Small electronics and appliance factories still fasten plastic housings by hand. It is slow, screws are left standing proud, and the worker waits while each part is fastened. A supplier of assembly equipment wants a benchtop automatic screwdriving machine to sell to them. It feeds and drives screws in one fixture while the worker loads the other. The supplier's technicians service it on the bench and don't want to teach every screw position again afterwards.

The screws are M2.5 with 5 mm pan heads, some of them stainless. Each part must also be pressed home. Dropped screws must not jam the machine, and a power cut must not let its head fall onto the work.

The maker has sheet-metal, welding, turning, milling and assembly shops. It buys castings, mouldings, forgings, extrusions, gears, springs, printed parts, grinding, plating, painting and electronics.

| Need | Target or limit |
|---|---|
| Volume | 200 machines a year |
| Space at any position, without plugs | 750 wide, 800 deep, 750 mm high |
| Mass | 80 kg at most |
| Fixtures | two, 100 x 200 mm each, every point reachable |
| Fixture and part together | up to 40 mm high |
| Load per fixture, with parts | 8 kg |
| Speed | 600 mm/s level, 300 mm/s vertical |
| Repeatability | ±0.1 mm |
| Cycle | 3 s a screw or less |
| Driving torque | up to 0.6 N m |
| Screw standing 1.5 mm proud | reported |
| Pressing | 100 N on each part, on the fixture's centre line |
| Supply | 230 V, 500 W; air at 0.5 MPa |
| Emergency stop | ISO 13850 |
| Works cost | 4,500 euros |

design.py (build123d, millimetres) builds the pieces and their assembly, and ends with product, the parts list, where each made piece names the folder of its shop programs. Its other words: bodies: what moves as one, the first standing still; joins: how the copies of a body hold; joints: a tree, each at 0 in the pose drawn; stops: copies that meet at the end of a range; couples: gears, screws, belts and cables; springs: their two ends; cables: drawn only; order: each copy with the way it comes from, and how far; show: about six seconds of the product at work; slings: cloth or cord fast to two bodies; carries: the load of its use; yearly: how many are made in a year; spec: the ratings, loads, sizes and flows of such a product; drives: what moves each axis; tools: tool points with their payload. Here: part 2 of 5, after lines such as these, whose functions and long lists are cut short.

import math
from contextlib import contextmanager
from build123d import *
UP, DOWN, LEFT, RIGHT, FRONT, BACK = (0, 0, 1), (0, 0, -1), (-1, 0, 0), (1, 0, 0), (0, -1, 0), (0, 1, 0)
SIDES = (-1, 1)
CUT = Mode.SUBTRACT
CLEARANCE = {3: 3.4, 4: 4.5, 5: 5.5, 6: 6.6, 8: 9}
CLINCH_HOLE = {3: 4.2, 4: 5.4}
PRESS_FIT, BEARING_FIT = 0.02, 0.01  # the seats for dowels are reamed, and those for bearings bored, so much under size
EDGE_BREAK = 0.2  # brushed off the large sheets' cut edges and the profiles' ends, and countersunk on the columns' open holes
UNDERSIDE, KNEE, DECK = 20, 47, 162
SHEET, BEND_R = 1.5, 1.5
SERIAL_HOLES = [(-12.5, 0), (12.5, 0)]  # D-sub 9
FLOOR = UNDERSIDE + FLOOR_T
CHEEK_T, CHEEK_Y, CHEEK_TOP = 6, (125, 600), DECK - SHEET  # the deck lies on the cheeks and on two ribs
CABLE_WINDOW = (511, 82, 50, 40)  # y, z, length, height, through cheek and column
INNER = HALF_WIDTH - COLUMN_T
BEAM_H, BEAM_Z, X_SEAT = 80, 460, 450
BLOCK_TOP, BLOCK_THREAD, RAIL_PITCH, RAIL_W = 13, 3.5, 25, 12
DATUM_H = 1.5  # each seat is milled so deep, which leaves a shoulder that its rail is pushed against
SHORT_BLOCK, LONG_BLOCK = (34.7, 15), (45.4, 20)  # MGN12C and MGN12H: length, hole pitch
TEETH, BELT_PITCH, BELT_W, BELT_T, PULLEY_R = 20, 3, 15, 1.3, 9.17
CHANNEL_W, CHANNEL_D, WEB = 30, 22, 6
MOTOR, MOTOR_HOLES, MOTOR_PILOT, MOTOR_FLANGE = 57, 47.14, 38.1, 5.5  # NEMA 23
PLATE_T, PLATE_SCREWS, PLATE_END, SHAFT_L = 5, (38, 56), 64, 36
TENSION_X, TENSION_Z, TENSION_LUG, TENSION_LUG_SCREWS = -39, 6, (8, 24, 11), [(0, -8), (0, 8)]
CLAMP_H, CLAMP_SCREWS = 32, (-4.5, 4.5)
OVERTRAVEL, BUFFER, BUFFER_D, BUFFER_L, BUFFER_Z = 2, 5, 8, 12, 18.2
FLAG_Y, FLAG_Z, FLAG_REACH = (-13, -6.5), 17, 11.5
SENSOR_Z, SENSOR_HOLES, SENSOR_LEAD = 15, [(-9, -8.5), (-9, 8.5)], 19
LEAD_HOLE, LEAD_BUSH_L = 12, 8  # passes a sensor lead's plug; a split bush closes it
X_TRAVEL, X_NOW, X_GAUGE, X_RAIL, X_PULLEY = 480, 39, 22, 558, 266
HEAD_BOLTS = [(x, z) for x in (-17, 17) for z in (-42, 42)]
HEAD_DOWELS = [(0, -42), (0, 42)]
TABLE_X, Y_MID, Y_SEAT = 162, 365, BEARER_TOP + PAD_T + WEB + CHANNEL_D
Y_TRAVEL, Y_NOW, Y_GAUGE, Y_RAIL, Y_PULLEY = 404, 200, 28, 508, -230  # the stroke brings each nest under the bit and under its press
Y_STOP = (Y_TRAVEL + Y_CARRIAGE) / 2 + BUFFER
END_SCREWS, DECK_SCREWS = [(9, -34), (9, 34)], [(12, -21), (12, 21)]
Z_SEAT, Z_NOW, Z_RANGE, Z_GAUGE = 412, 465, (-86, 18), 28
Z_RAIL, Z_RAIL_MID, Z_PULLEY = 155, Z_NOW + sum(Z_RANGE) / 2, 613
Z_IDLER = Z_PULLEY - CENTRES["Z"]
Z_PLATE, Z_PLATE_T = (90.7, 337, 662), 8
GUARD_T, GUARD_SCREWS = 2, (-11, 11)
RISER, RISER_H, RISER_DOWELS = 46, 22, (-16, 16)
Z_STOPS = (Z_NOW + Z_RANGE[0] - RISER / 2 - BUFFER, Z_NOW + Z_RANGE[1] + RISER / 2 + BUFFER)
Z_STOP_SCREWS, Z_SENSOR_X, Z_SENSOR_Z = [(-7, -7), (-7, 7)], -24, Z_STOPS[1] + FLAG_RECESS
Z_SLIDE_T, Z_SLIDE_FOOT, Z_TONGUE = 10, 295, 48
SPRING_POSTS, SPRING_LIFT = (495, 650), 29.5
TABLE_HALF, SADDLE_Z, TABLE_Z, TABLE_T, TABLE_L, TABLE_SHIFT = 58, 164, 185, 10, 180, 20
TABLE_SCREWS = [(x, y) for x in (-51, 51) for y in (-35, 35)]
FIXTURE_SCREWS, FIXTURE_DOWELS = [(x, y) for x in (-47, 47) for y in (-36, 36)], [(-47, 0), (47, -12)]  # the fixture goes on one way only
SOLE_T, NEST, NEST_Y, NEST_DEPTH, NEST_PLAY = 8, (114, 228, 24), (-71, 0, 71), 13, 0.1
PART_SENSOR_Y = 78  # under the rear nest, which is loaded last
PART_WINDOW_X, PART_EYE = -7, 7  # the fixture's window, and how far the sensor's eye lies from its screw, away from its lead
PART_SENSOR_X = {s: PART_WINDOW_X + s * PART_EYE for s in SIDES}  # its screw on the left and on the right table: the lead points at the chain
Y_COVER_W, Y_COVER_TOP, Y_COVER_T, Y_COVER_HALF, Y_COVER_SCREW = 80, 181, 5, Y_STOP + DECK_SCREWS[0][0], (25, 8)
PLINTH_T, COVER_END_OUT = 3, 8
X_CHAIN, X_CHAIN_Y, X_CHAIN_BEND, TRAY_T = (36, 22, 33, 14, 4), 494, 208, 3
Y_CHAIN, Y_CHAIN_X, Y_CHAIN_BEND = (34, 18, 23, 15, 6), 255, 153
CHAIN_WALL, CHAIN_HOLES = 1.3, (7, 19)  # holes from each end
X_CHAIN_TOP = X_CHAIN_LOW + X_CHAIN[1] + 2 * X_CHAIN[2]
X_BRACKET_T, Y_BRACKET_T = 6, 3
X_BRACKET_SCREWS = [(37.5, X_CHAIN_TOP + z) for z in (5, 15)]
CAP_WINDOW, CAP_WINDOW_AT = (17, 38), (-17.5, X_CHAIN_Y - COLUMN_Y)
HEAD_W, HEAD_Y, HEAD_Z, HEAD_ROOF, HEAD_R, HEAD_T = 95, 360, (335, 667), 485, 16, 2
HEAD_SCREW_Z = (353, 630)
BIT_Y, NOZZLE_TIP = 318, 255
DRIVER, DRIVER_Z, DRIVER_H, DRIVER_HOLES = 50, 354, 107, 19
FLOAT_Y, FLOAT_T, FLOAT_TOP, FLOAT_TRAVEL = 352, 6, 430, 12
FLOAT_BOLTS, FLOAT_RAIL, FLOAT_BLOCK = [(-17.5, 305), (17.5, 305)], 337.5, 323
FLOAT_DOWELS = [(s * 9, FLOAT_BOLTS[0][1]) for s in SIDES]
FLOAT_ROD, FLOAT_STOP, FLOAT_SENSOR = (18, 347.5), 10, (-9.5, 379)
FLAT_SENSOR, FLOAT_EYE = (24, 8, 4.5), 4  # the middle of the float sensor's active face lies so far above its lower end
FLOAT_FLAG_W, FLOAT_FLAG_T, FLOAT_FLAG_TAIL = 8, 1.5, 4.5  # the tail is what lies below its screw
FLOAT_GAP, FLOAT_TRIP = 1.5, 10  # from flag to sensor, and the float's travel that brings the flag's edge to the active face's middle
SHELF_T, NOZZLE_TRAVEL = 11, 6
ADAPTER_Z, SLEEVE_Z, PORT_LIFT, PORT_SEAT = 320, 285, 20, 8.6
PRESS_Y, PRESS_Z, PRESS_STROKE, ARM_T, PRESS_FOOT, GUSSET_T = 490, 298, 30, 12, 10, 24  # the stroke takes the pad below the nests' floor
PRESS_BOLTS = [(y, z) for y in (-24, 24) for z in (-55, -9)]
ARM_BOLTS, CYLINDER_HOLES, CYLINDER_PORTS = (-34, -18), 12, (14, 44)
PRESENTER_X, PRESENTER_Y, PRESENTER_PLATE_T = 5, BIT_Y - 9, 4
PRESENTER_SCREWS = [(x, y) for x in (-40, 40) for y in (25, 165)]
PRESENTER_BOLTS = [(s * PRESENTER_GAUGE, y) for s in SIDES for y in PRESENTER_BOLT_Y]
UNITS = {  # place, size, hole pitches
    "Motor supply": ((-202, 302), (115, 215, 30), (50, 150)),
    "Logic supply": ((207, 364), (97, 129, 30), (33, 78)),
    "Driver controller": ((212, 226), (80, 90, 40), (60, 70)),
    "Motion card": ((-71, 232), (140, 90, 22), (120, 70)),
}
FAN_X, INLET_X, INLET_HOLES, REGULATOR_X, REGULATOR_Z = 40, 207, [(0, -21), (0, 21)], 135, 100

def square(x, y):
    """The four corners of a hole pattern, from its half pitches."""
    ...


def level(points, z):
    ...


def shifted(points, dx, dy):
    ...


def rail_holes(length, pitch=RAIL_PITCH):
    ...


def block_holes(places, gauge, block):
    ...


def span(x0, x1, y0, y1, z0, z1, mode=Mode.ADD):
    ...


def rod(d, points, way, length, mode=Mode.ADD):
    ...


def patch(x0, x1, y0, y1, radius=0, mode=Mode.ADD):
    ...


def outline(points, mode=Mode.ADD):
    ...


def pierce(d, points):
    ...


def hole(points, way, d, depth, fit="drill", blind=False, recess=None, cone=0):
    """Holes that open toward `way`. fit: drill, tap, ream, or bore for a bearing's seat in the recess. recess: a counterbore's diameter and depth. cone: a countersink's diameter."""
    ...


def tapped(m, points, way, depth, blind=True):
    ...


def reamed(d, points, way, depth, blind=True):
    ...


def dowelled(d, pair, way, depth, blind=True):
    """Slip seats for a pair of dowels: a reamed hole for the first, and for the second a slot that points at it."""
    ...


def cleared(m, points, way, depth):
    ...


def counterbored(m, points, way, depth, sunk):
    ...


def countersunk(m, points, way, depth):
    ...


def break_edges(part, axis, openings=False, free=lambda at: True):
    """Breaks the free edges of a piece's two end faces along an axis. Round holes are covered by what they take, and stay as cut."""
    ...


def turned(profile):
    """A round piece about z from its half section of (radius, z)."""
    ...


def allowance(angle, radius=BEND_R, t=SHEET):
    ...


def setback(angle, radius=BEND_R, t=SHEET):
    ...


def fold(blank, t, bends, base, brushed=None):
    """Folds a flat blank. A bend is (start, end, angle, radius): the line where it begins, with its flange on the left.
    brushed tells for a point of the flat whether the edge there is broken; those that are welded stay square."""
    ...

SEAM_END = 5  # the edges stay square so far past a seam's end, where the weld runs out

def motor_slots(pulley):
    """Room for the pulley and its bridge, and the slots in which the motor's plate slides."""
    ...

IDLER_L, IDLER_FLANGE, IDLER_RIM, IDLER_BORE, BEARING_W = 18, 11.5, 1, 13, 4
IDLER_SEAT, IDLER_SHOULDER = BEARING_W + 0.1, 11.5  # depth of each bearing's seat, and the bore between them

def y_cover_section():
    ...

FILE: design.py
def make_y_cover():
    with BuildPart() as part:
        extrude(Plane.YZ * y_cover_section(), amount=Y_COVER_HALF - 4.5, both=True)
        break_edges(part, Axis.X)
        countersunk(3, level(square(Y_COVER_HALF - Y_COVER_SCREW[1], Y_COVER_SCREW[0]), 0), UP, Y_COVER_T)
    return part.part


def make_cover_end():
    high, inner = Y_COVER_TOP - Y_COVER_T - DECK - PLINTH_T, Y_COVER_HALF - Y_STOP - 0.5
    with BuildPart() as part:
        with BuildSketch():
            patch(-Y_COVER_W / 2, Y_COVER_W / 2, -COVER_END_OUT, inner, 2)
        extrude(amount=3)
        span(-36.8, 36.8, 4.5, inner, 3, high)
        cleared(4, [(x, 0, 3) for _, x in DECK_SCREWS], UP, 3)
        tapped(3, [(s * Y_COVER_SCREW[0], Y_COVER_SCREW[1], high) for s in SIDES], UP, 8)
    return part.part


BRACKET_Y = Y_CHAIN_BEND + Y_CHAIN[2] * Y_CHAIN[4] - sum(CHAIN_HOLES) / 2
BRACKET_PITCH = 8
TABLE_Y = Y_NOW + TABLE_SHIFT


def make_table():
    with BuildPart() as part:
        with BuildSketch():
            RectangleRounded(2 * TABLE_HALF, TABLE_L, 3)
        extrude(amount=TABLE_T)
        span(-TABLE_HALF, TABLE_HALF, PART_SENSOR_Y - 4.5, PART_SENSOR_Y + 4.5, 5, TABLE_T, CUT)  # for the part sensor
        counterbored(5, level(shifted(TABLE_SCREWS, 0, -TABLE_SHIFT), TABLE_T), UP, TABLE_T, 5.4)
        grid = [(x, y) for x in (-20, 20) for y in (-60, -20, 20, 60)]
        tapped(5, level(FIXTURE_SCREWS + grid, TABLE_T), UP, TABLE_T, blind=False)
        reamed(6 - PRESS_FIT, level(FIXTURE_DOWELS, TABLE_T), UP, TABLE_T, blind=False)
        tapped(3, [(x, PART_SENSOR_Y, 5) for x in PART_SENSOR_X.values()], UP, 5, blind=False)
        for s in SIDES:
            tapped(4, [(s * TABLE_HALF, BRACKET_Y - TABLE_Y + e * BRACKET_PITCH, 5) for e in SIDES], (s, 0, 0), 8)
    return part.part


def make_fixture_sole():
    half = NEST[1] / 2 + 4
    with BuildPart() as part:
        with BuildSketch() as plan:
            Rectangle(2 * TABLE_HALF, 2 * half)
            outline([(-32, -half), (-18, 16 - half), (18, 16 - half), (32, -half)], CUT)  # finger relief
            fillet(plan.vertices(), 9)
        extrude(amount=SOLE_T)
        cleared(5, level(FIXTURE_SCREWS, SOLE_T), UP, SOLE_T)
        reamed(6, level(FIXTURE_DOWELS, SOLE_T), UP, SOLE_T, blind=False)
        hole([(PART_WINDOW_X, PART_SENSOR_Y, SOLE_T)], UP, 6, SOLE_T)
    return part.part


def nest_outline(play=0.0):
    with BuildSketch() as nest:
        with BuildLine():
            ThreePointArc((-22, -22), (0, -25), (22, -22))
            ThreePointArc((22, -22), (39, 0), (22, 22))
            ThreePointArc((22, 22), (0, 25), (-22, 22))
            ThreePointArc((-22, 22), (-39, 0), (-22, -22))
        make_face()
        if play:
            offset(amount=-play)
    return nest.sketch


def make_fixture_nest():
    width, length, high = NEST
    with BuildPart() as part:
        with BuildSketch():
            RectangleRounded(width, length, 10)
        extrude(amount=high)
        with BuildSketch(Plane.XY.offset(high)), Locations(*[(0, y) for y in NEST_Y]):
            add(nest_outline())
        extrude(amount=-NEST_DEPTH, mode=CUT)
        with BuildSketch(Plane.XY.offset(high)):
            Rectangle(18, length)
            RectangleRounded(34, 2 * NEST_Y[2], 6)
        extrude(amount=-10, mode=CUT)
        counterbored(5, level(FIXTURE_SCREWS, high), UP, high, 16)
        reamed(6, level(FIXTURE_DOWELS, 0), DOWN, 10)
        hole([(PART_WINDOW_X, PART_SENSOR_Y, high - NEST_DEPTH)], UP, 6, high - NEST_DEPTH)
    return part.part


def flat_y_chain_bracket():
    """The leg lies flat: x along the table, y up from the table's underside."""
    t = Y_BRACKET_T
    root = DECK + Y_CHAIN[1] + 2 * Y_CHAIN[2] - TABLE_Z - t
    shelf = root + allowance(90, t, t) + Y_CHAIN_X - TABLE_X - TABLE_HALF - setback(90, t, t)
    with BuildSketch() as blank:
        patch(-14, 14, -1, shelf + Y_CHAIN[0] / 2, 2)
        pierce(CLEARANCE[4], [(s * BRACKET_PITCH, 5) for s in SIDES])
        pierce(CLEARANCE[3], [(s * (CHAIN_HOLES[1] - CHAIN_HOLES[0]) / 2, shelf) for s in SIDES])
    return blank.sketch, t, [((-14, root), (14, root), 90, t)], (0, 20)


def make_y_chain_bracket():
    with BuildPart() as part:
        add(fold(*flat_y_chain_bracket()))
    return part.part


# ---------------------------------------------------------------- head
# The head's plates lie as they face the operator: x to the right of the bit, y the height above the bench, z toward the front.


def make_z_back_plate():
    (width, low, high), datum = Z_PLATE, Z_GAUGE + RAIL_W / 2
    with BuildPart() as part:
        span(-width / 2, width / 2, low, high, -Z_PLATE_T, 0)
        for s in SIDES:
            span(s * datum, s * (datum + 4), Z_RAIL_MID - Z_RAIL / 2, Z_RAIL_MID + Z_RAIL / 2, 0, DATUM_H)
        with BuildSketch(Plane.XY.offset(-WEB)):  # the motor's plate slides in here
            patch(-30, 30, Z_PULLEY - PLATE_END - 5, Z_PULLEY + MOTOR / 2 + 5, 5.5)
        extrude(amount=WEB - Z_PLATE_T, mode=CUT)
        extrude(Plane(origin=(0, 0, 0), x_dir=FRONT, z_dir=UP) * motor_slots(-Z_PULLEY), amount=Z_PLATE_T, dir=DOWN, mode=CUT)
        counterbored(5, level(shifted(HEAD_BOLTS, 0, BEAM_Z), 0), UP, Z_PLATE_T, 4)
        dowelled(5, level(shifted(HEAD_DOWELS, 0, BEAM_Z), -Z_PLATE_T), DOWN, Z_PLATE_T, blind=False)
        tapped(3, [(s * Z_GAUGE, Z_RAIL_MID + z, 0) for z in rail_holes(Z_RAIL) for s in SIDES], UP, Z_PLATE_T, blind=False)
        tapped(5, [(0, Z_IDLER, 0)], UP, Z_PLATE_T, blind=False)
        stops = [(Z_GAUGE + y, z + s * x) for z, s in zip(Z_STOPS, (1, -1)) for x, y in Z_STOP_SCREWS]
        sensor = shifted([(y, -x) for x, y in SENSOR_HOLES], Z_SENSOR_X, Z_SENSOR_Z)
        tapped(3, level(sensor + [(y, Z_PULLEY - TENSION_X) for _, y in TENSION_LUG_SCREWS], 0), UP, Z_PLATE_T, blind=False)
        tapped(4, level(stops + [(s * Z_GAUGE, SPRING_POSTS[1]) for s in SIDES], 0), UP, Z_PLATE_T, blind=False)
        cleared(4, level(X_BRACKET_SCREWS, 0), UP, Z_PLATE_T)
        tapped(3, [(x, low, -Z_PLATE_T / 2) for x in GUARD_SCREWS], FRONT, 6)
        hole([(Z_SENSOR_X, Z_SENSOR_Z + SENSOR_LEAD, 0)], UP, LEAD_HOLE, Z_PLATE_T)
        for s in SIDES:
            tapped(3, [(s * width / 2, z, -Z_PLATE_T / 2) for z in HEAD_SCREW_Z], (s, 0, 0), 7)
    return part.part


def make_belt_guard():
    """Closes the head cover from below, round the Z slide's tongue. y = 0 is the back plate's front face."""
    half, front = Z_PLATE[0] / 2 - 0.3, HEAD_Y + HEAD_T + 1 - Z_SEAT
    with BuildPart() as part:
        with BuildSketch():
            patch(-half, half, front, Z_PLATE_T, 2)
            patch(-Z_TONGUE / 2 - 2, Z_TONGUE / 2 + 2, front - 5, 1.5 - BLOCK_TOP - RISER_H, 1, CUT)
            pierce(CLEARANCE[3], [(x, Z_PLATE_T / 2) for x in GUARD_SCREWS])
        extrude(amount=GUARD_T)
    return part.part


def make_z_stop():
    with BuildPart() as part:
        span(-14, 0, -13, 13, 0, 23)
        counterbored(4, level(Z_STOP_SCREWS, 23), UP, 23, 10)
        tapped(3, [(0, 0, BUFFER_Z)], RIGHT, 6)
    return part.part


def make_z_sensor_block():
    with BuildPart() as part:
        span(-12.5, 0, -12.5, 12.5, 0, SENSOR_Z)
        cleared(3, level(SENSOR_HOLES, SENSOR_Z), UP, SENSOR_Z)
    return part.part


def make_z_riser():
    """Is dowelled and screwed to the Z slide before that goes onto the blocks."""
    with BuildPart() as part:
        span(-RISER / 2, RISER / 2, -13.5, 13.5, 0, RISER_H)
        cleared(3, level(square(LONG_BLOCK[1] / 2, 10), RISER_H), UP, RISER_H)
        dowelled(4, [(x, 0, RISER_H) for x in RISER_DOWELS], UP, 7)
        tapped(4, [(0, 0, RISER_H)], UP, 8)
        tapped(3, [(-RISER / 2, y + Z_SENSOR_X + Z_GAUGE, FLAG_Z - BLOCK_TOP) for y in FLAG_Y], LEFT, 4.8)
    return part.part


Z_SLIDE_SCREWS = [(x, Z_NOW + z) for z, x in block_holes([0], Z_GAUGE, LONG_BLOCK)]
RISER_SCREWS, RISER_PINS = [(s * Z_GAUGE, Z_NOW) for s in SIDES], [(s * Z_GAUGE, Z_NOW + z) for s in SIDES for z in RISER_DOWELS]


def make_z_slide():
    low, high = Z_NOW - RISER / 2, SPRING_POSTS[0] + 7
    with BuildPart() as part:
        with BuildSketch() as plan:
            patch(-43, 43, low, high)
            patch(-Z_TONGUE / 2, Z_TONGUE / 2, Z_SLIDE_FOOT, low)
            fillet(plan.vertices().filter_by(lambda v: abs(v.X) < 30 and v.Y > low - 1), 8)
        extrude(amount=Z_SLIDE_T)
        counterbored(3, level(Z_SLIDE_SCREWS, Z_SLIDE_T), UP, Z_SLIDE_T, 5)
        counterbored(4, level([(0, Z_NOW + z) for z in CLAMP_SCREWS] + RISER_SCREWS, Z_SLIDE_T), UP, Z_SLIDE_T, 4.2)
        reamed(4 - PRESS_FIT, level(RISER_PINS + FLOAT_DOWELS, Z_SLIDE_T), UP, Z_SLIDE_T, blind=False)
        tapped(4, [(s * Z_GAUGE, SPRING_POSTS[0], Z_SLIDE_T) for s in SIDES], UP, Z_SLIDE_T, blind=False)
        tapped(5, level(FLOAT_BOLTS, Z_SLIDE_T), UP, Z_SLIDE_T, blind=False)
    return part.part


Z_SLIDE_Y = Z_SEAT - BLOCK_TOP - RISER_H - Z_SLIDE_T
FLOAT_SEAT = FLOAT_TOP - 10
FLOAT_RAIL_HOLES = [FLOAT_RAIL + z for z in rail_holes(75, 20)]
FLOAT_STOP_Z = DRIVER_Z + FLOAT_TRAVEL + 3.5
FLOAT_BLOCK_HOLES = square(7.5, 8)  # MGN9H


def make_float_plate():
    """Reaches under the head cover and stands up in front of it. Its lip is the float springs' seat."""
    deep, lip = Z_SLIDE_Y - FLOAT_Y, FLOAT_Y - FLOAT_ROD[1]
    with BuildPart() as part:
        span(-25, 25, Z_SLIDE_FOOT, FLOAT_TOP, -FLOAT_T, 0)
        span(-25, 25, Z_SLIDE_FOOT, Z_SLIDE_FOOT + 20, -deep, 0)
        span(-25, 25, FLOAT_SEAT, FLOAT_TOP, 0, 8.5)
        span(FLOAT_SENSOR[0] - 3, FLOAT_SENSOR[0] + 3, FLOAT_SEAT, FLOAT_TOP, 0, 8.5, CUT)  # the sensor's lead is laid in here
        counterbored(5, level(FLOAT_BOLTS, 0), UP, deep, 4)
        dowelled(4, level(FLOAT_DOWELS, -deep), DOWN, 7)
        tapped(3, [(0, FLOAT_RAIL_HOLES[0], 0)], UP, 7)
        tapped(3, [(0, z, 0) for z in FLOAT_RAIL_HOLES[1:]] + [(*FLOAT_SENSOR, 0)], UP, FLOAT_T, blind=False)
        tapped(4, [(FLOAT_STOP, FLOAT_STOP_Z, 0)], UP, FLOAT_T, blind=False)
        hole([(s * FLOAT_ROD[0], FLOAT_TOP, lip) for s in SIDES], BACK, 4.2, FLOAT_TOP - FLOAT_SEAT)
    return part.part


LEG_Y = FLOAT_Y - 10 - BIT_Y
LEG_T, SHELF_REAR, NOTCH_W = 5.5, LEG_Y + 9, 12
FLOAT_FLAG_SEAT = FLOAT_Y - FLAT_SENSOR[2] - FLOAT_GAP - FLOAT_FLAG_T - BIT_Y
FLOAT_FLAG_SHOULDER = FLOAT_SENSOR[0] - FLOAT_FLAG_W / 2
FLOAT_FLAG_SCREW = (FLOAT_SENSOR[0], FLOAT_FLAG_SEAT, -SHELF_T / 2)


def make_driver_bracket():
    with BuildPart() as part:
        with BuildSketch():
            patch(-DRIVER / 2, DRIVER / 2, -DRIVER / 2, SHELF_REAR, 2)
            patch(-NOTCH_W / 2, NOTCH_W / 2, LEG_Y + 2, LEG_Y + 20, 3, CUT)
        extrude(amount=-SHELF_T)
        span(-12, 12, LEG_Y - LEG_T, LEG_Y, FLOAT_BLOCK - 14 - DRIVER_Z, -SHELF_T)
        span(FLOAT_FLAG_SHOULDER, 0, FLOAT_FLAG_SEAT, SHELF_REAR, -SHELF_T, 0, CUT)  # the float flag's seat, whose shoulder keeps it upright
        tapped(3, [FLOAT_FLAG_SCREW], BACK, 6)
        hole([(0, 0, 0)], UP, NOSE_THREAD + 0.25, SHELF_T)
        counterbored(4, level(square(DRIVER_HOLES, DRIVER_HOLES), -SHELF_T), DOWN, SHELF_T, 5)
        countersunk(3, [(x, LEG_Y - LEG_T, FLOAT_BLOCK + z - DRIVER_Z) for x, z in FLOAT_BLOCK_HOLES], FRONT, LEG_T)
        tapped(3, [(s * FLOAT_ROD[0], FLOAT_ROD[1] - BIT_Y, 0) for s in SIDES], UP, SHELF_T, blind=False)
    return part.part


def make_float_flag():
    """The float sensor's steel target. It stands up from the bracket's shelf, behind the driver, and rises across the active face."""
    eye = FLOAT_SENSOR[1] - FLAT_SENSOR[0] / 2 + FLOAT_EYE
    edge = eye - FLOAT_TRIP - DRIVER_Z - FLOAT_FLAG_SCREW[2]
    with BuildPart() as part:
        with BuildSketch():
            patch(-FLOAT_FLAG_W / 2, FLOAT_FLAG_W / 2, -FLOAT_FLAG_TAIL, edge, 1)
            pierce(CLEARANCE[3], [(0, 0)])
        extrude(amount=FLOAT_FLAG_T)
    return part.part


FINE_PITCH, RELIEF, RELIEF_DEPTH = 1, 2, 1.6  # the nose's threads, and the relief behind the outside thread
NOSE_THREAD, NOSE_THREAD_L, NOSE_PILOT, PILOT_PLAY = 24, 9, 22, 0.02
NOSE_ENGAGED = NOSE_THREAD_L - 2 * FINE_PITCH
SPIGOT, SPIGOT_L, SPIGOT_GROOVE, SLEEVE_SCREW = 16, 7, (14.8, 3.2), 3.5  # the groove's diameter and width, and the height of its set screw
ADAPTER_L, ADAPTER_FLOOR, ADAPTER_PILOT = DRIVER_Z - SHELF_T - ADAPTER_Z, 8, 12
ADAPTER_OUTSIDE = [(15.5, 0), (17, 1.5), (17, ADAPTER_L - 0.5), (16.5, ADAPTER_L)]


def make_nose_adapter():
    """M24 x 1 onto the driver's nose, whose pilot centres it. The sleeve turns in it until the port looks right, and a set screw
    in whichever of the two tapped holes lies free locks it. The blind holes take a pin spanner."""
    nose, core, pilot_r, seat, end = NOSE_THREAD / 2, (NOSE_THREAD - FINE_PITCH) / 2, NOSE_PILOT / 2, SPIGOT / 2, ADAPTER_L - NOSE_THREAD_L
    r = ADAPTER_OUTSIDE[1][0]
    inside = [(nose, ADAPTER_L), (nose, end), (core, end), (core, ADAPTER_PILOT), (pilot_r, ADAPTER_PILOT - 0.5), (pilot_r, ADAPTER_FLOOR), (seat, ADAPTER_FLOOR), (seat, 0.4), (seat + 0.4, 0)]
    with BuildPart() as part:
        add(turned(ADAPTER_OUTSIDE + inside))
        for s in SIDES:
            hole([(0, s * r, ADAPTER_PILOT)], (0, s, 0), 4, 3, blind=True)
            tapped(3, [(s * r, 0, SLEEVE_SCREW)], (s, 0, 0), r - seat + 0.5, blind=False)
    return part.part


SLEEVE_L, SLEEVE_D, SLEEVE_FLATS = ADAPTER_Z - SLEEVE_Z, 20, (18, 8)
FRONT_PILOT, FRONT_THREAD, FRONT_THREAD_L = (13, 2), 12, 8
SPRING_FOOT, SPRING_SEAT = FRONT_THREAD_L + 2, 26  # the nozzle's spring stands on its flange, and under the guide bush
GUIDE_BUSH = (4.06, 7, 8, 8.5, 1)  # bore, diameter, length, flange, its thickness
SLEEVE_BORES = [  # diameter, depth
    (FRONT_PILOT[0], FRONT_PILOT[1] + 0.5), (FRONT_THREAD, SPRING_FOOT), (FRONT_THREAD - FINE_PITCH, SPRING_FOOT + NOZZLE_TRAVEL),
    (9.2, SPRING_SEAT + GUIDE_BUSH[4]), (GUIDE_BUSH[1] - PRESS_FIT, SPRING_SEAT + GUIDE_BUSH[2]), (9, SLEEVE_L + SPIGOT_L)]


def spanner_flats(across, z0, z1):
    for s in SIDES:
        span(-across, across, s * across / 2, s * across, z0, z1, CUT)


def make_vacuum_sleeve():
    """Its bush guides the bit, and the narrow gap between the two seals the vacuum chamber."""
    inside, start = [], 0
    for d, depth in SLEEVE_BORES:
        inside, start = inside + [(d / 2, start), (d / 2, depth)], depth
    r, spigot, root = SLEEVE_D / 2, (SPIGOT - PILOT_PLAY) / 2, SPIGOT_GROOVE[0] / 2
    low, high = (SLEEVE_L + SLEEVE_SCREW + s * SPIGOT_GROOVE[1] / 2 for s in SIDES)
    outside = [(spigot - 0.4, start), (spigot, start - 0.4), (spigot, high), (root, high), (root, low), (spigot, low), (spigot, SLEEVE_L), (r, SLEEVE_L), (r, 0.5), (r - 0.5, 0)]
    with BuildPart() as part:
        add(turned(inside + outside))
        spanner_flats(SLEEVE_FLATS[0], 0, SLEEVE_FLATS[1])
        hole([(r, 0, PORT_LIFT)], RIGHT, 5, 6.2, "tap", recess=(10, round(r - PORT_SEAT, 1)))  # spot face for the M5 fitting's gasket
    return part.part


FRONT_HEAD, FRONT_FLATS = (18, 9, 3), 16  # diameter, length, cone
NOZZLE_D, NOZZLE_PLAY, NOZZLE_BORE = 8, 0.05, 5
NOZZLE_FLANGE, NOZZLE_MOUTH, NOZZLE_THROAT = (10, 2), (5.1, 1.5), (4.3, 5)  # diameter, length; for the throat, the height above the tip where it ends
NOZZLE_L = SLEEVE_Z + SPRING_FOOT - NOZZLE_TIP


def make_front_piece():
    """M12 x 1 into the sleeve, centred by its pilot; its bore is the nozzle's dry bush."""
    (d, length, cone), bore, top = FRONT_HEAD, NOZZLE_D / 2, FRONT_THREAD_L
    r, neck, pilot_r, step = FRONT_THREAD / 2, (FRONT_THREAD - RELIEF_DEPTH) / 2, (FRONT_PILOT[0] - PILOT_PLAY) / 2, FRONT_PILOT[1]
    stub = [(bore, top), (r - 0.7, top), (r, top - 0.7), (r, step + RELIEF), (neck, step + RELIEF), (neck, step), (pilot_r - 0.3, step), (pilot_r, step - 0.3), (pilot_r, 0)]
    with BuildPart() as part:
        add(turned(stub + [(d / 2, 0), (d / 2, cone - length), (d / 2 - cone, -length), (bore, -length)]))
        spanner_flats(FRONT_FLATS, -length, 0)
    return part.part


def make_nozzle():
    """Its mouth takes the 5 mm pan head of an M2.5 screw."""
    (flange, t), (mouth, deep), (throat, neck) = NOZZLE_FLANGE, NOZZLE_MOUTH, NOZZLE_THROAT
    r, bore = (NOZZLE_D - NOZZLE_PLAY) / 2, NOZZLE_BORE / 2
    outside = [(r - 0.25, 0), (r, 0.5), (r, NOZZLE_L - t), (flange / 2, NOZZLE_L - t), (flange / 2, NOZZLE_L)]
    return turned([(mouth / 2, 0), *outside, (bore, NOZZLE_L), (bore, neck), (throat / 2, neck), (throat / 2, deep), (mouth / 2, deep)])


# Springs: wire, outside diameter, active coils, free length, fitted length
# Float springs (0.82 N/mm each) and the driver's weight, less the nozzle's spring, leave 35 N on the bit as it engages and 50 N when the screw is home.
FLOAT_SPRING = (0.9, 7, 36, 84, FLOAT_SEAT - DRIVER_Z)
NOZZLE_SPRING = (0.5, 8, 8, 37, SPRING_SEAT - SPRING_FOOT)  # 4 N hold the nozzle out against the vacuum's 3 N; 4.7 N with the bit in the screw
BALANCE_SPRING = (0.9, 9, 88, 95, SPRING_POSTS[1] - SPRING_POSTS[0] - 4)  # without power the pair holds the nozzle above work and presenter


def coil(wire, outer, coils, free, fitted):
    with BuildPart() as part:
        rod(outer, [(0, 0, 0)], UP, fitted)
        rod(outer - 2 * wire, [(0, 0, 0)], UP, fitted, CUT)
    return part.part


def make_float_spring():
    return coil(*FLOAT_SPRING)


def make_nozzle_spring():
    return coil(*NOZZLE_SPRING)


def make_balance_spring():
    return coil(*BALANCE_SPRING)


def flat_head_cover():
    t, half, (low, high) = HEAD_T, HEAD_W / 2, HEAD_Z
    root, crown, deep = half - 2 * t, HEAD_R + t, Z_SEAT + Z_PLATE_T - HEAD_Y
    brow, arc = high - crown, HEAD_R - 0.2

    def side(s, depth, height):
        return s * (root + allowance(90, t, t) + depth - 2 * t), height

    with BuildSketch() as blank:
        patch(-root, root, low, brow)
        patch(-half, half, brow, brow + allowance(90, HEAD_R, t) + HEAD_ROOF - HEAD_Y - crown)
        for s in SIDES:
            start = side(s, 3 * t, brow + math.sqrt(arc**2 - (crown - 3 * t) ** 2))
            with BuildLine():
                Polyline(start, side(s, 3 * t, brow - t), (s * root, brow - t), (s * root, low), side(s, deep, low), side(s, deep, brow + arc), side(s, crown, brow + arc))
                RadiusArc(side(s, crown, brow + arc), start, -s * arc)
            make_face()
            pierce(CLEARANCE[3], [side(s, deep - Z_PLATE_T / 2, z) for z in HEAD_SCREW_Z])
    ends = (low, brow - t)
    bends = [((-half, brow), (half, brow), -90, HEAD_R)] + [((s * root, ends[s > 0]), (s * root, ends[s < 0]), -90, t) for s in SIDES]
    return blank.sketch, t, bends, (0, 500)

def make_head_cover():
    # the roof is welded to the sides and ground flush; the seams are drawn with their root gap of 0.2
    top, rear = HEAD_Z[1], Z_SEAT + Z_PLATE_T
    with BuildPart() as part:
        add(fold(*flat_head_cover(), brushed=lambda at: at.Y < top - HEAD_R - SEAM_END or abs(at.X) < HEAD_W / 4))
        with BuildSketch(Plane.XY.offset(HEAD_Y + HEAD_T - rear - SEAM_END)):  # the roof's edges are free behind the seams
            with Locations(*shifted(square(HEAD_W / 2, HEAD_T / 2), 0, top - HEAD_T / 2)):
                RegularPolygon(EDGE_BREAK, 4)
        extrude(amount=rear - HEAD_ROOF, mode=CUT)
    return part.part


X_CHAIN_HEAD = X_CHAIN_BEND - X_CHAIN[2] * X_CHAIN[4]


def make_x_chain_bracket():
    """Stands out from the back plate, beside the Z motor. z = 0 lies on the chain's last link."""
    x, reach = X_BRACKET_SCREWS[0][0], X_CHAIN_Y - Z_SEAT - Z_PLATE_T
    holes = [(X_CHAIN_HEAD + k - X_NOW, reach) for k in CHAIN_HOLES]
    with BuildPart() as part:
        with BuildSketch() as plan:
            patch(x - 7.5, x + 7.5, 0, reach)
            patch(x - 7.5, holes[1][0] + 6, reach - 12, reach + 12, 3)
            fillet(plan.vertices().sort_by_distance((x + 7.5, reach - 12, 0))[0], 8)
        extrude(amount=X_BRACKET_T)
        span(x - 7.5, x + 7.5, 0, 30, 0, 20)
        cleared(3, level(holes, X_BRACKET_T), UP, X_BRACKET_T)
        tapped(4, [(x, 0, z - X_CHAIN_TOP) for x, z in X_BRACKET_SCREWS], FRONT, 10)
    return part.part


# ---------------------------------------------------------------- presses and presenter


def make_press_bracket():
    """x = 0 is the column's inner face, z = 0 the top of the arm."""
    with BuildPart() as part:
        span(-PRESS_FOOT, 0, -34, 34, -63, 0)
        with BuildSketch(Plane.XZ):
            outline([(-PRESS_FOOT, -ARM_T), (-42, -ARM_T), (-42, -ARM_T - 18), (-22, -63), (-PRESS_FOOT, -63)])
        extrude(amount=GUSSET_T / 2, both=True)
        counterbored(5, [(-PRESS_FOOT, y, z) for y, z in PRESS_BOLTS], LEFT, PRESS_FOOT, 2)
        tapped(5, [(x, 0, -ARM_T) for x in ARM_BOLTS], UP, 11)
    return part.part


def make_press_arm():
    """The origin is on the cylinder's axis, in the top face."""
    reach = INNER - TABLE_X
    with BuildPart() as part:
        span(-48, reach - PRESS_FOOT, -18, 18, -ARM_T, 0)
        hole([(0, 0, 0)], UP, 12, ARM_T)
        tapped(5, [(-42, 0, 0)], UP, ARM_T, blind=False)  # spare
        cleared(4, level(square(CYLINDER_HOLES, CYLINDER_HOLES), 0), UP, ARM_T)
        counterbored(5, [(reach + x, 0, 0) for x in ARM_BOLTS], UP, ARM_T, 5.4)
    return part.part


def make_presenter_plate():
    with BuildPart() as part:
        with BuildSketch():
            patch(-62, 62, -5, 195, 3)
            patch(-72, 72, 50, 195, 3)
            with Locations(*PRESENTER_BOLTS):  # the slots set the pickup point onto the bit's path
                SlotOverall(10.5, CLEARANCE[4], rotation=90, mode=CUT)
        extrude(amount=PRESENTER_PLATE_T)
        countersunk(4, level(PRESENTER_SCREWS, 0), DOWN, PRESENTER_PLATE_T)
    return part.part


# ---------------------------------------------------------------- bought parts

ORIGIN = [(0, 0, 0)]
HEADS = {  # diameter, height, key
    "ISO4762": {3: (5.5, 3, 2.5), 4: (7, 4, 3), 5: (8.5, 5, 4), 6: (10, 6, 5)},
    "ISO7380": {3: (5.7, 1.65, 2), 4: (7.6, 2.2, 2.5), 5: (9.5, 2.75, 3)},
    "ISO10642": {3: (6.72, 1.86, 2), 4: (8.96, 2.48, 2.5), 5: (11.2, 3.1, 3)},
    "ISO4026": {3: (3, 2.5, 1.5), 4: (4, 2.5, 2)},
}


def make_screw(standard, m, length):
    d, h, key = HEADS[standard][m]
    head = {
        "ISO4762": [(m / 2, 0), (d / 2, 0), (d / 2, h), (0, h)],
        "ISO7380": [(m / 2, 0), (d / 2, 0), (d / 2, 0.25 * h), (0.3 * d, h), (0, h)],
        "ISO10642": [(m / 2, -h), (d / 2, 0), (0, 0)],
        "ISO4026": [(m / 2, 0), (0, 0)],
    }[standard]
    with BuildPart() as part:
        add(turned([(0, -length), (m / 2, -length), *head]))
        with BuildSketch(Plane.XY.offset(head[-1][1])):
            RegularPolygon(key / 2, 6, major_radius=False)
        extrude(amount=-0.6 * h, mode=CUT)
    return part.part


def ring(outer, bore, z0, z1):
    with BuildPart() as part:
        rod(outer, [(0, 0, z0)], UP, z1 - z0)
        rod(bore, [(0, 0, z0)], UP, z1 - z0, CUT)
    return part.part


def dowel(d, length):
    r = d / 2
    return turned([(0, 0), (r - 0.3, 0), (r, 1), (r, length - 1), (r - 0.3, length), (0, length)])


def stud(length):
    return turned([(0, 0), (2, 0), (2, length - 0.5), (1.5, length), (0, length)])


def nut(flats, m, high):
    with BuildPart() as part:
        with BuildSketch():
            RegularPolygon(flats / 2, 6, major_radius=False)
            Circle(m / 2, mode=CUT)
        extrude(amount=high)
    return part.part


def make_lock_nut():
    with BuildPart() as part:
        add(nut(5.5, 3, 2.4))
        add(ring(5.2, 3, 2.4, 4))
    return part.part


def clinch_nut(m, d, high):
    return turned([(m / 2, -0.9), (CLINCH_HOLE[m] / 2, -0.9), (CLINCH_HOLE[m] / 2, 0), (d / 2, 0), (d / 2, high), (m / 2, high)])


def make_foot():
    return turned([(0, 0), (25, 0), (25, 11), (22, 14), (9, 14), (9, UNDERSIDE), (4, UNDERSIDE), (4, FLOOR + 12), (0, FLOOR + 12)])


def make_grommet():
    return turned([(4, -3), (6.6, -3), (6.6, -SHEET), (6, -SHEET), (6, 0), (8, 0), (8, 1), (7, 1.5), (4, 1.5)])


def make_cable_entry():
    """Lines the cheek's window; z points outward from the cheek's inner face."""
    _, _, length, height = CABLE_WINDOW
    with BuildPart() as part:
        for z, thick, lip in ((-2, 2, 3), (0, CHEEK_T, 0), (CHEEK_T, 2, 1.5)):
            with BuildSketch(Plane.XY.offset(z)):
                RectangleRounded(length + 2 * lip, height + 2 * lip, 6 + lip)
                with Locations((0, 8), (0, -8)):
                    RectangleRounded(length - 4, 9, 3, mode=CUT)
            extrude(amount=thick)
    return part.part


def make_cap_grommet():
    """Lines the window in the left column's cap; z = 0 is the cap's underside."""
    w, length = CAP_WINDOW
    with BuildPart() as part:
        for z, thick, size in ((-1, 1, (w - 2, length + 3)), (0, SHEET, CAP_WINDOW), (SHEET, 1, (w + 3, length + 3))):
            with BuildSketch(Plane.XY.offset(z)):
                RectangleRounded(*size, 3)
                RectangleRounded(w - 4, length - 4, 1.5, mode=CUT)
            extrude(amount=thick)
    return part.part


CLIP_EYE = (13, 7.2)  # from the screw, and from the seat


def make_cable_clip():
    with BuildPart() as part:
        span(-4, 4, -4.5, CLIP_EYE[0], 0, 1)
        rod(14.2, [(-4, *CLIP_EYE)], RIGHT, 8)
        rod(12.2, [(-4, *CLIP_EYE)], RIGHT, 8, CUT)
        rod(CLEARANCE[3], ORIGIN, UP, 1, CUT)
    return part.part


def guide_section(w, h, play=0.0):
    with BuildSketch() as section:
        patch(-w / 2 - play, w / 2 + play, 0, h + play)
        for s in SIDES:
            patch(s * (w / 2 - 0.8 + play), s * w, h - 3.2 + play, h - 1.4 - play, mode=CUT)
    return section.sketch


def guide_rail(length, w=12, h=8, pitch=RAIL_PITCH, sunk=4.5):
    with BuildPart() as part:
        extrude(Plane.YZ * guide_section(w, h), amount=length / 2, both=True)
        hole([(x, 0, h) for x in rail_holes(length, pitch)], UP, 3.5, h, recess=(6, sunk))
    return part.part


def guide_block(length, holes, width=27, top=BLOCK_TOP, rail=(12, 8), lift=3, thread=BLOCK_THREAD):
    with BuildPart() as part:
        span(5 - length / 2, length / 2 - 5, -width / 2, width / 2, lift, top)
        span(-length / 2, length / 2, 0.5 - width / 2, width / 2 - 0.5, lift, top - 0.5)
        extrude(Plane.YZ * guide_section(*rail, 0.03), amount=length, both=True, mode=CUT)
        rod(3, level(holes, top), DOWN, thread, CUT)
    return part.part


def motor_case(length):
    with BuildPart() as part:
        with BuildSketch():
            RectangleRounded(MOTOR, MOTOR, 4)
            pierce(5, square(MOTOR_HOLES / 2, MOTOR_HOLES / 2))
        extrude(amount=-length)
        with BuildSketch(Plane.XY.offset(-MOTOR_FLANGE)), Locations(*square(MOTOR / 2, MOTOR / 2)):
            RectangleRounded(19, 19, 4.5)
        extrude(amount=-length, mode=CUT)
        rod(MOTOR_PILOT, ORIGIN, UP, 1.6)
        chamfer(part.edges().group_by(Axis.Z)[-1], 0.5)
        rod(30.4, [(0, 0, -8)], DOWN, length - 16, CUT)
        rod(8.06, [(0, 0, 2)], DOWN, length, CUT)
    return part.part


def motor_rotor(length):
    with BuildPart() as part:
        rod(8, [(0, 0, SHAFT_L)], DOWN, length + SHAFT_L - 3)
        chamfer(part.edges().group_by(Axis.Z)[-1], 0.4)
        rod(30, [(0, 0, -8.05)], DOWN, length - 16.1)
        span(3.5, 5, -5, 5, 4, 25, CUT)
    return part.part


def toothed_section():
    with BuildSketch() as section:
        Circle(PULLEY_R)
        with PolarLocations(PULLEY_R - 0.25, TEETH):
            Circle(0.95, mode=CUT)
    return section.sketch


def make_pulley():
    with BuildPart() as part:
        extrude(Plane.XY.offset(8) * toothed_section(), amount=16)
        rod(18, ORIGIN, UP, 7)
        rod(23, [(0, 0, 7), (0, 0, 24)], UP, 1)
        rod(8, ORIGIN, UP, 25, CUT)
        for way in (RIGHT, BACK):
            rod(4, [(0, 0, 3.5)], way, 10, CUT)
    return part.part


def make_idler():
    r = (IDLER_BORE - BEARING_FIT) / 2  # seat for two 695 bearings
    lower = [(IDLER_SHOULDER / 2, IDLER_SEAT), (r, IDLER_SEAT), (r, 0.3), (r + 0.3, 0), (0, 0)]
    with BuildPart() as part:
        extrude(toothed_section(), amount=IDLER_L)
        rod(2 * IDLER_FLANGE, [(0, 0, 0), (0, 0, IDLER_L - IDLER_RIM)], UP, IDLER_RIM)
        add(turned(lower + [(x, IDLER_L - z) for x, z in lower[::-1]]), mode=CUT)
    return part.part


def belt(centres):
    with BuildPart() as part:
        with BuildSketch(), Locations((centres / 2, 0)):
            SlotCenterToCenter(centres, 2 * (PULLEY_R + BELT_T))
            SlotCenterToCenter(centres, 2 * PULLEY_R, mode=CUT)
        extrude(amount=BELT_W / 2, both=True)
    return part.part


def buffer(d, length):
    return turned([(0, -5), (1.5, -5), (1.5, 0), (d / 2, 0), (d / 2, length - 1), (d / 2 - 0.8, length), (0, length)])


def make_home_sensor():
    with BuildPart() as part:
        span(-17, 0, -12, 12, 0, 6)
        span(-SENSOR_LEAD - 2, -17, -5, 5, 0.5, 5.5)  # socket for its lead
        span(-9, 0, -2.5, 2.5, 0, 6, CUT)
        rod(3.2, level(SENSOR_HOLES, 0), UP, 6, CUT)
    return part.part


def make_flat_sensor():
    long, wide, high = FLAT_SENSOR
    with BuildPart() as part:
        span(-long / 2, long / 2, -wide / 2, wide / 2, 0, high)
        countersunk(3, [(0, 0, high)], UP, high)
    return part.part


def spring_post(groove):
    """The spring's hook lies in a groove, whose middle is so far from the seat."""
    low, high = [groove + s * (BALANCE_SPRING[1] / 2 + 0.2) for s in SIDES]
    return turned([(0, -7), (2, -7), (2, 0), (3.5, 0), (3.5, low), (2, low), (2, high), (3.5, high), (3.5, high + 1.2), (0, high + 1.2)])


def make_shoulder_screw():
    long = FLOAT_TOP - DRIVER_Z
    with BuildPart() as part:
        add(turned([(0, -long - 7), (1.5, -long - 7), (1.5, -long), (2, -long), (2, 0), (3.5, 0), (3.5, 3), (0, 3)]))
        with BuildSketch(Plane.XY.offset(3)):
            RegularPolygon(1, 6, major_radius=False)
        extrude(amount=-2, mode=CUT)
    return part.part


def chain_holes(pitch, lower, upper):
    return [k - lower * pitch for k in CHAIN_HOLES], [k - upper * pitch for k in CHAIN_HOLES]


def energy_chain(width, high, pitch, lower, upper, wall=CHAIN_WALL):
    """The bend points along +x, and begins at the origin."""
    apex, top = pitch * math.cos(math.radians(30)), high / 2 + 2 * pitch
    pins = [(-k * pitch, high / 2) for k in range(lower, -1, -1)] + [(apex, high / 2 + f * pitch) for f in (0.5, 1.5)] + [(-k * pitch, top) for k in range(upper + 1)]
    links = [Location((Vector(a) + Vector(b)) / 2, (0, 0, 1), math.degrees(math.atan2(b[1] - a[1], b[0] - a[0]))) for a, b in zip(pins, pins[1:])]
    fixed, moving = chain_holes(pitch, lower, upper)
    with BuildPart() as part:
        for inner in (0, 1):
            for y in (width / 2 - wall - 0.9 * inner, 0.9 * inner - width / 2):
                with BuildSketch(Plane.XZ.offset(y)):
                    with Locations(*links[inner::2]):
                        SlotCenterToCenter(pitch - 6 * (1 - inner), high - 0.4 * inner)
                    patch(pins[0][0] - high, pins[0][0], 0, high, mode=CUT)
                    patch(pins[-1][0] - high, pins[-1][0], top - high / 2, top + high / 2, mode=CUT)
                    pierce(4, pins[1:-1])
                extrude(amount=wall)
        with BuildSketch(Plane.XZ):
            with Locations(*links[1:-1]):
                patch(-0.42 * pitch, 0.42 * pitch, -high / 2, wall - high / 2)
                patch(-0.22 * pitch, 0.22 * pitch, high / 2 - wall, high / 2)
            patch(pins[0][0], pins[1][0], 0, wall)
            patch(pins[-1][0], pins[-2][0], top + high / 2 - wall, top + high / 2)
        extrude(amount=width / 2 - 1, both=True)
        rod(CLEARANCE[3], [(x, 0, 0) for x in fixed], UP, wall, CUT)
        rod(CLEARANCE[3], [(x, 0, top + high / 2) for x in moving], DOWN, wall, CUT)
    return part.part


def driver_block(z0, z1):
    with BuildSketch(Plane.XY.offset(z0)) as plan:
        Rectangle(DRIVER, DRIVER)
        chamfer(plan.vertices(), 5)
    return extrude(plan.sketch, amount=z1 - z0, mode=Mode.PRIVATE)


def make_driver_body():
    with BuildPart() as part:
        add(driver_block(9, DRIVER_H - 3))
        rod(36.4, [(0, 0, 20)], UP, 60, CUT)
        rod(12.06, ORIGIN, UP, 20, CUT)
    return part.part


def make_driver_nose():
    with BuildPart() as part:
        add(driver_block(0, 9))
        rod(NOSE_THREAD, ORIGIN, DOWN, SHELF_T + NOSE_ENGAGED)
        rod(NOSE_PILOT - PILOT_PLAY, ORIGIN, DOWN, SHELF_T + ADAPTER_L - ADAPTER_FLOOR - 0.5)
        chamfer(part.edges().group_by(Axis.Z)[0], 0.4)
        rod(12.06, [(0, 0, 9)], DOWN, 40, CUT)
        rod(4, level(square(DRIVER_HOLES, DRIVER_HOLES), 0), UP, 8, CUT)
    return part.part


DRIVER_PLUG = 64


def make_driver_cap():
    with BuildPart() as part:
        add(driver_block(DRIVER_H - 3, DRIVER_H))
        add(Pos(0, 0, DRIVER_H) * turned([(0, 0), (7, 0), (7, 13), (6, 13), (6, 30), (4, DRIVER_PLUG), (0, DRIVER_PLUG)]))
    return part.part


CHUCK_Z, BIT_TOP, BIT_HEX, BIT_MAGNET = ADAPTER_Z + 7.5 - DRIVER_Z, -5, 6.35, 6


def make_driver_spindle():
    with BuildPart() as part:
        rod(12, [(0, 0, CHUCK_Z)], UP, 21 - CHUCK_Z)
        rod(36, [(0, 0, 20.05)], UP, 59.9)
        with BuildSketch(Plane.XY.offset(BIT_TOP)):  # 1/4 inch socket, ISO 1173; its play lets the guide bush centre the bit
            RegularPolygon((BIT_HEX + 0.08) / 2, 6, major_radius=False)
        extrude(amount=CHUCK_Z - BIT_TOP, mode=CUT)
        rod(BIT_MAGNET + 0.05, [(0, 0, BIT_TOP)], UP, BIT_MAGNET, CUT)
    return part.part


def make_bit_magnet():
    with BuildPart() as part:
        rod(BIT_MAGNET, ORIGIN, UP, BIT_MAGNET)
    return part.part


BIT_L = DRIVER_Z + BIT_TOP - NOZZLE_TIP - 4


def make_bit():
    with BuildPart() as part:
        add(turned([(0, 0), (0.5, 0), (2, 3), (2, BIT_L), (0, BIT_L)]))
        for x, y in square(1.4, 1.4):
            span(x - 1, x + 1, y - 1, y + 1, 0, 7, CUT)
        with BuildSketch(Plane.XY.offset(BIT_L)):  # ISO 1173 E 6.3
            RegularPolygon(BIT_HEX / 2, 6, major_radius=False)
        extrude(amount=-25)
        with Locations((0, 0, BIT_L - 9.5)):
            Torus(4.75, 2.4, mode=CUT)
    return part.part


def make_guide_bush():
    bore, d, length, flange, t = GUIDE_BUSH
    return turned([(bore / 2, 0), (flange / 2, 0), (flange / 2, t), (d / 2, t), (d / 2, length - 0.3), (d / 2 - 0.3, length), (bore / 2, length)])


FITTING = 13


def make_air_fitting():
    with BuildPart() as part:
        add(nut(8, 2.5, 4))
        add(turned([(1.25, -4), (2.5, -4), (2.5, 1), (3.9, 1), (3.9, FITTING - 2), (3, FITTING - 2), (3, FITTING - 1), (4, FITTING - 1), (4, FITTING), (1.25, FITTING)]))
    return part.part


CYLINDER, CYLINDER_H, PAD_TOP, PAD_H = 36, 58, -40, 18
SWITCH_GROOVE, SWITCH_Z, SWITCH_L = 6, (44, 31), 16  # a reed switch in each rear groove: press up, and press on the work


def make_press_cylinder():
    with BuildPart() as part:
        with BuildSketch() as plan:
            Rectangle(CYLINDER, CYLINDER)
            chamfer(plan.vertices(), 3)
            with Locations(*square(SWITCH_GROOVE, CYLINDER / 2)):
                Rectangle(3, 5, mode=CUT)
        extrude(amount=CYLINDER_H)
        rod(20, [(0, 0, 10)], UP, PRESS_STROKE + 8, CUT)
        rod(8.06, ORIGIN, UP, CYLINDER_H, CUT)
        rod(4, level(square(CYLINDER_HOLES, CYLINDER_HOLES), 0), UP, 9, CUT)
        rod(5, [(CYLINDER / 2, 0, z) for z in CYLINDER_PORTS], LEFT, 9, CUT)
    return part.part


def make_press_rod():
    piston, knob = 10 + PRESS_STROKE, CYLINDER_H + PRESS_STROKE + 4
    with BuildPart() as part:
        add(turned([(0, PAD_TOP - 10), (3, PAD_TOP - 10), (3, PAD_TOP), (4, PAD_TOP), (4, piston), (9.97, piston), (9.97, piston + 8), (4, piston + 8),
                    (4, knob), (7, knob), (8, knob + 1), (8, knob + 19), (5, knob + 22), (4, knob + 26), (0, knob + 26)]))
        add(Pos(0, 0, PAD_TOP) * nut(10, 6, 5))  # locks the pad
        with Locations((0, 0, knob + 10)), PolarLocations(8, 20):  # knurl
            Box(1, 1, 24, mode=CUT)
    return part.part


def make_reed_switch():
    """y = 0 is the cylinder's face."""
    with BuildPart() as part:
        span(-1.5, 1.5, -2.5, 1.5, -SWITCH_L / 2, SWITCH_L / 2)
    return part.part


def make_press_pad():
    return turned([(0, -PAD_H), (14, -PAD_H), (16, 2 - PAD_H), (16, -8), (13, -3), (7, 0), (3, 0), (3, -11), (0, -11)])


PRESENTER_HALF, PRESENTER_STEP, PRESENTER_H, PRESENTER_L = 55, (71, 69), 137, 190


def make_presenter_housing():
    half, (front, low) = PRESENTER_HALF, PRESENTER_STEP
    with BuildPart() as part:
        with BuildSketch():
            patch(-half, half, 0, PRESENTER_L, 4)
        extrude(amount=PRESENTER_H)
        span(-half, half, 0, front, low, PRESENTER_H, CUT)
        span(-half, half, 0, PRESENTER_L, 0, 9, CUT)
        span(-13, 13, 0, front + 10, low - 23, low, CUT)
        span(-9, 9, front, front + 10, low, low + 16, CUT)
        span(-46, 46, front + 10, PRESENTER_L - 20, low - 30, PRESENTER_H, CUT)  # hopper
        span(17, 47, front, front + 1, 88, 122, CUT)
        span(-half - 26, -half, 105, 135, 62, 104)  # sensor amplifier
        rod(5, [(-half - x, 105, 94) for x in (7, 18)], BACK, 4, CUT)
        rod(6, [(x, 0, 26) for x in (-24, 0, 24)], FRONT, 1.5)
        rod(4, level(PRESENTER_SCREWS, 9), UP, 9, CUT)
    return part.part


def make_presenter_base():
    half = PRESENTER_HALF
    with BuildPart() as part:
        span(-half - 2, half + 2, -1, PRESENTER_L, 0, 24)
        span(-half, half, -1, PRESENTER_L, 9, 24, CUT)
        span(-26, 26, -1, 0, 9, 14)
        rod(CLEARANCE[4], level(PRESENTER_SCREWS, 0), UP, 9, CUT)
    return part.part


def make_presenter_lid():
    with BuildPart() as part:
        with BuildSketch(Plane.XY.offset(PRESENTER_H)):
            patch(-49, 49, PRESENTER_STEP[0] + 7, PRESENTER_L - 17, 3)
        extrude(amount=2)
        rod(7, [(s * 38, PRESENTER_L - 22, PRESENTER_H + 2) for s in SIDES], UP, 3)
    return part.part


def make_presenter_track():
    """Separator, slotted rail, lifting drum and brush."""
    front, low = PRESENTER_STEP
    with BuildPart() as part:
        rod(88, [(0, PRESENTER_L - 20, low + 17)], FRONT, 30)
        rod(82, [(0, PRESENTER_L - 26, low + 17)], FRONT, 24, CUT)
        span(-13, 13, 1, 24, low - 23, low - 2)
        rod(25, [(0, 19, low - 2)], UP, 2)
        span(-4, 4, 24, PRESENTER_L - 26, low - 23, low)
        span(-1.4, 1.4, 31, PRESENTER_L - 26, low - 15, low, CUT)
        rod(2.8, [(0, BIT_Y - PRESENTER_Y, low)], DOWN, 14, CUT)
        rod(7, [(0, 1, low - 11)], BACK, 3, CUT)
        rod(5, [(0, PRESENTER_L - 26, low + 34)], FRONT, 78)
        span(-1.5, 1.5, front + 16, front + 52, low + 4, low + 34)
        span(4, 34, 50, front, low, low + 19)
        span(0, 8, 50, front, low - 4, low + 3)
    return part.part


def make_presenter_display():
    with BuildPart() as part:
        span(17, 47, PRESENTER_STEP[0] - 0.5, PRESENTER_STEP[0] + 1, 88, 122)
        rod(4, [(x, PRESENTER_STEP[0] - 0.5, 94) for x in (23, 32, 41)], FRONT, 1)
    return part.part


def make_presenter_eye():
    with BuildPart() as part:
        span(-6, 6, -5, 5, 0, 4)
    return part.part


def make_workpiece():
    with BuildPart() as part:
        extrude(nest_outline(NEST_PLAY), amount=NEST_DEPTH, dir=UP)
        extrude(Plane.XY.offset(2) * nest_outline(6), amount=NEST_DEPTH, dir=UP, mode=CUT)
        span(-8, 8, -NEST[1] / 2 - NEST_Y[0] + 1, -21, NEST_DEPTH - 10, NEST_DEPTH - 2)
        rod(14, [(0, 0, 2)], UP, NEST_DEPTH - 2)  # the hub that the press seats
        rod(7, level(square(18, 10), 2), UP, 8)
        hole(level(square(18, 10), 10), UP, 2.1, 7, cone=3.1)
    return part.part


SCREEN_CLAMP_HOLES, SCREEN_DEEP = square(52, 20), 28


def make_touch_panel():
    with BuildPart() as part:
        with BuildSketch():
            RectangleRounded(130, 87, 3)
        extrude(amount=5)
        chamfer(part.edges().group_by(Axis.Z)[-1], 1.2)
        span(-59.5, 59.5, -38.5, 38.5, -SCREEN_DEEP, 0)
        span(-44, 44, -23, 30, 3, 5, CUT)
        rod(3, level(SCREEN_CLAMP_HOLES, -SCREEN_DEEP), UP, 8, CUT)
    return part.part


def make_touch_glass():
    with BuildPart() as part:
        span(-44, 44, -23, 30, 3, 4.4)
    return part.part


def make_panel_clamp():
    with BuildPart() as part:
        span(47, 66, -26, 26, -SCREEN_DEEP - 2, -SCREEN_DEEP)
        span(63, 66, -26, 26, -SCREEN_DEEP, -SHEET)
        rod(CLEARANCE[3], level(SCREEN_CLAMP_HOLES[2:], -SCREEN_DEEP), DOWN, 2, CUT)
    return part.part


BUTTON_DEEP, STOP_DEEP = 30, 45


def make_push_button():
    return turned([(0, -BUTTON_DEEP), (8, -BUTTON_DEEP), (8, -12), (9.5, -12), (9.5, 0), (11, 0), (11, 1), (9.5, 2), (7.6, 2), (7.6, 1), (7, 1), (7, 2.2), (0, 2.6)])


def make_stop_switch():
    return turned([(0, -STOP_DEEP), (10, -STOP_DEEP), (10, -14), (11, -14), (11, 2), (14, 2), (14, 12), (0, 12)])


def make_stop_mushroom():
    with BuildPart() as part:
        with BuildSketch(Plane.XZ):
            with BuildLine():
                Polyline((0, 33), (0, 12), (10, 12), (10, 20), (16.5, 22), (16.5, 29))
                RadiusArc((16.5, 29), (0, 33), -37)
            make_face()
        revolve(axis=Axis.Z)
    return part.part


def make_stop_guard():
    with BuildPart() as part:
        add(turned([(11.15, 0), (24, 0), (24, 26), (21.5, 26), (21, 2), (11.15, 2)]))
        span(-30, 30, 10, 30, 12, 30, CUT)
    return part.part


def make_power_switch():
    with BuildPart() as part:
        span(-13.5, 13.5, -8.5, 8.5, 0, 2)
        span(-8.5, 8.5, -6.4, 6.4, -18, 0)
        with BuildSketch(Plane.XZ):
            outline([(-10.5, 2), (10.5, 2), (10.5, 5.5), (0, 3), (-10.5, 3)])
            for s in SIDES:  # spring latches
                outline([(s * x, z) for x, z in [(8, -18), (10.9, -18), (10.9, -5), (11.4, -SHEET), (10.9, -SHEET), (10.9, -0.3), (10, -0.3), (10, -16), (8, -16)]])
        extrude(amount=6, both=True)
    return part.part


def make_serial_socket():
    with BuildPart() as part:
        with BuildSketch():
            RectangleRounded(31, 12.5, 1)
        extrude(amount=-1)
        rod(5.5, level(SERIAL_HOLES, 0), DOWN, 4)
        rod(3, level(SERIAL_HOLES, 0), DOWN, 4, CUT)
        with BuildSketch(Plane.XY.offset(-10)):
            RectangleRounded(17, 9, 2.5)
        extrude(amount=16)
        span(-6.5, 6.5, -2.5, 2.5, 2, 6, CUT)
    return part.part


def make_mains_inlet():
    with BuildPart() as part:
        span(-17, 17, -26, 26, 0, 3)
        span(-15, 15, -14, 14, -45.5, 0)
        span(-12, 12, -5, 11, -14, 3, CUT)
        rod(CLEARANCE[3], level(INLET_HOLES, 0), UP, 3, CUT)
    return part.part


def make_fan():
    with BuildPart() as part:
        with BuildSketch():
            RectangleRounded(80, 80, 4)
            Circle(38, mode=CUT)
            pierce(4, square(35.75, 35.75))
        extrude(amount=-25)
        rod(32, [(0, 0, -2)], DOWN, 22)
        with Locations((0, 0, -13)), PolarLocations(26, 7):
            Box(22, 16, 1.2, rotation=(35, 0, 0))
        span(-39, 39, -2, 2, -25, -23)
    return part.part


def make_air_regulator():
    with BuildPart() as part:
        span(-20, 20, -20, 20, 0, 40)
        rod(28, [(0, 20, 20)], BACK, 26)
        rod(32, [(0, -20, 20)], FRONT, 58)
        rod(30, [(0, 0, 40)], UP, 12)
        rod(13, [(20, 0, 20)], RIGHT, 24)
        rod(12, ORIGIN, DOWN, 11.5)
        rod(4, [(s * 14, 0, 0) for s in SIDES], UP, 10, CUT)
    return part.part


def boxed_unit(name):
    _, (w, d, h), (a, b) = UNITS[name]
    with BuildPart() as part:
        span(-w / 2, w / 2, -d / 2, d / 2, 0, h)
        with Locations((0, -d / 8, h)), GridLocations(8, 0, int(w / 10), 1):  # vents
            Box(3, d / 3, 3, mode=CUT)
        with Locations((0, d / 2, h - 4)), GridLocations(9.5, 0, int(w / 12), 1):  # terminal screws
            Box(7.5, 14, 8, mode=CUT)
        rod(4, level(square(a / 2, b / 2), 0), UP, 5, CUT)
    return part.part


DRIVE_H = 83


def make_stepper_drive():
    with BuildPart() as part:
        span(-17, 17, -60, 60, 0, 3)
        span(-17, 17, -49, 49, 3, DRIVE_H - 8)
        with Locations((-17, 0, 40)), GridLocations(0, 8, 1, 11):  # heat sink
            Box(16, 4.5, 74, mode=CUT)
        for y0, y1 in ((-44, -16), (0, 40)):
            span(-8, 10, y0, y1, DRIVE_H - 8, DRIVE_H)
        rod(CLEARANCE[4], [(0, s * 56, 0) for s in SIDES], UP, 3, CUT)
    return part.part


def make_mounting_rail():
    """EN 60715 top-hat rail, 35 x 7.5."""
    with BuildPart() as part:
        with BuildSketch(Plane.YZ):
            patch(-13.5, 13.5, 0, 7.5)
            patch(-17.5, 17.5, 6.5, 7.5)
            patch(-12.5, 12.5, 1, 8, mode=CUT)
        extrude(amount=52, both=True)
        rod(CLEARANCE[3], [(s * 45, 0, 0) for s in SIDES], UP, 1, CUT)
    return part.part


def rail_unit(width, length, high):
    with BuildPart() as part:
        with BuildSketch(Plane.YZ):
            patch(-length / 2, length / 2, 7.5, high)
            for s in SIDES:  # spring latches
                patch(s * 16.6, s * 20.5, 7.5, 20, mode=CUT)
                outline([(s * y, z) for y, z in [(17.55, 20), (17.55, 6.5), (17, 6.5), (17.55, 4), (18.7, 4), (18.7, 20)]])
        extrude(amount=width / 2, both=True)
    return part.part


def make_valve_manifold():
    with BuildPart() as part:
        span(-50, 50, -22.5, 22.5, 0, 22)
        for x in (-27, -9, 9, 27):
            span(x - 7.5, x + 7.5, -22.5, 22.5, 22, 50)
        rod(CLEARANCE[3], [(s * 45, 0, 0) for s in SIDES], UP, 22, CUT)
    return part.part


def make_ejector():
    with BuildPart() as part:
        span(-50, 50, -10, 10, 0, 3)
        span(-39, 39, -10, 10, 3, 30)
        span(-36, -8, -10, 10, 30, 52)
        rod(CLEARANCE[3], [(s * 45, 0, 0) for s in SIDES], UP, 3, CUT)
    return part.part


LUG_WIRE = 2.4
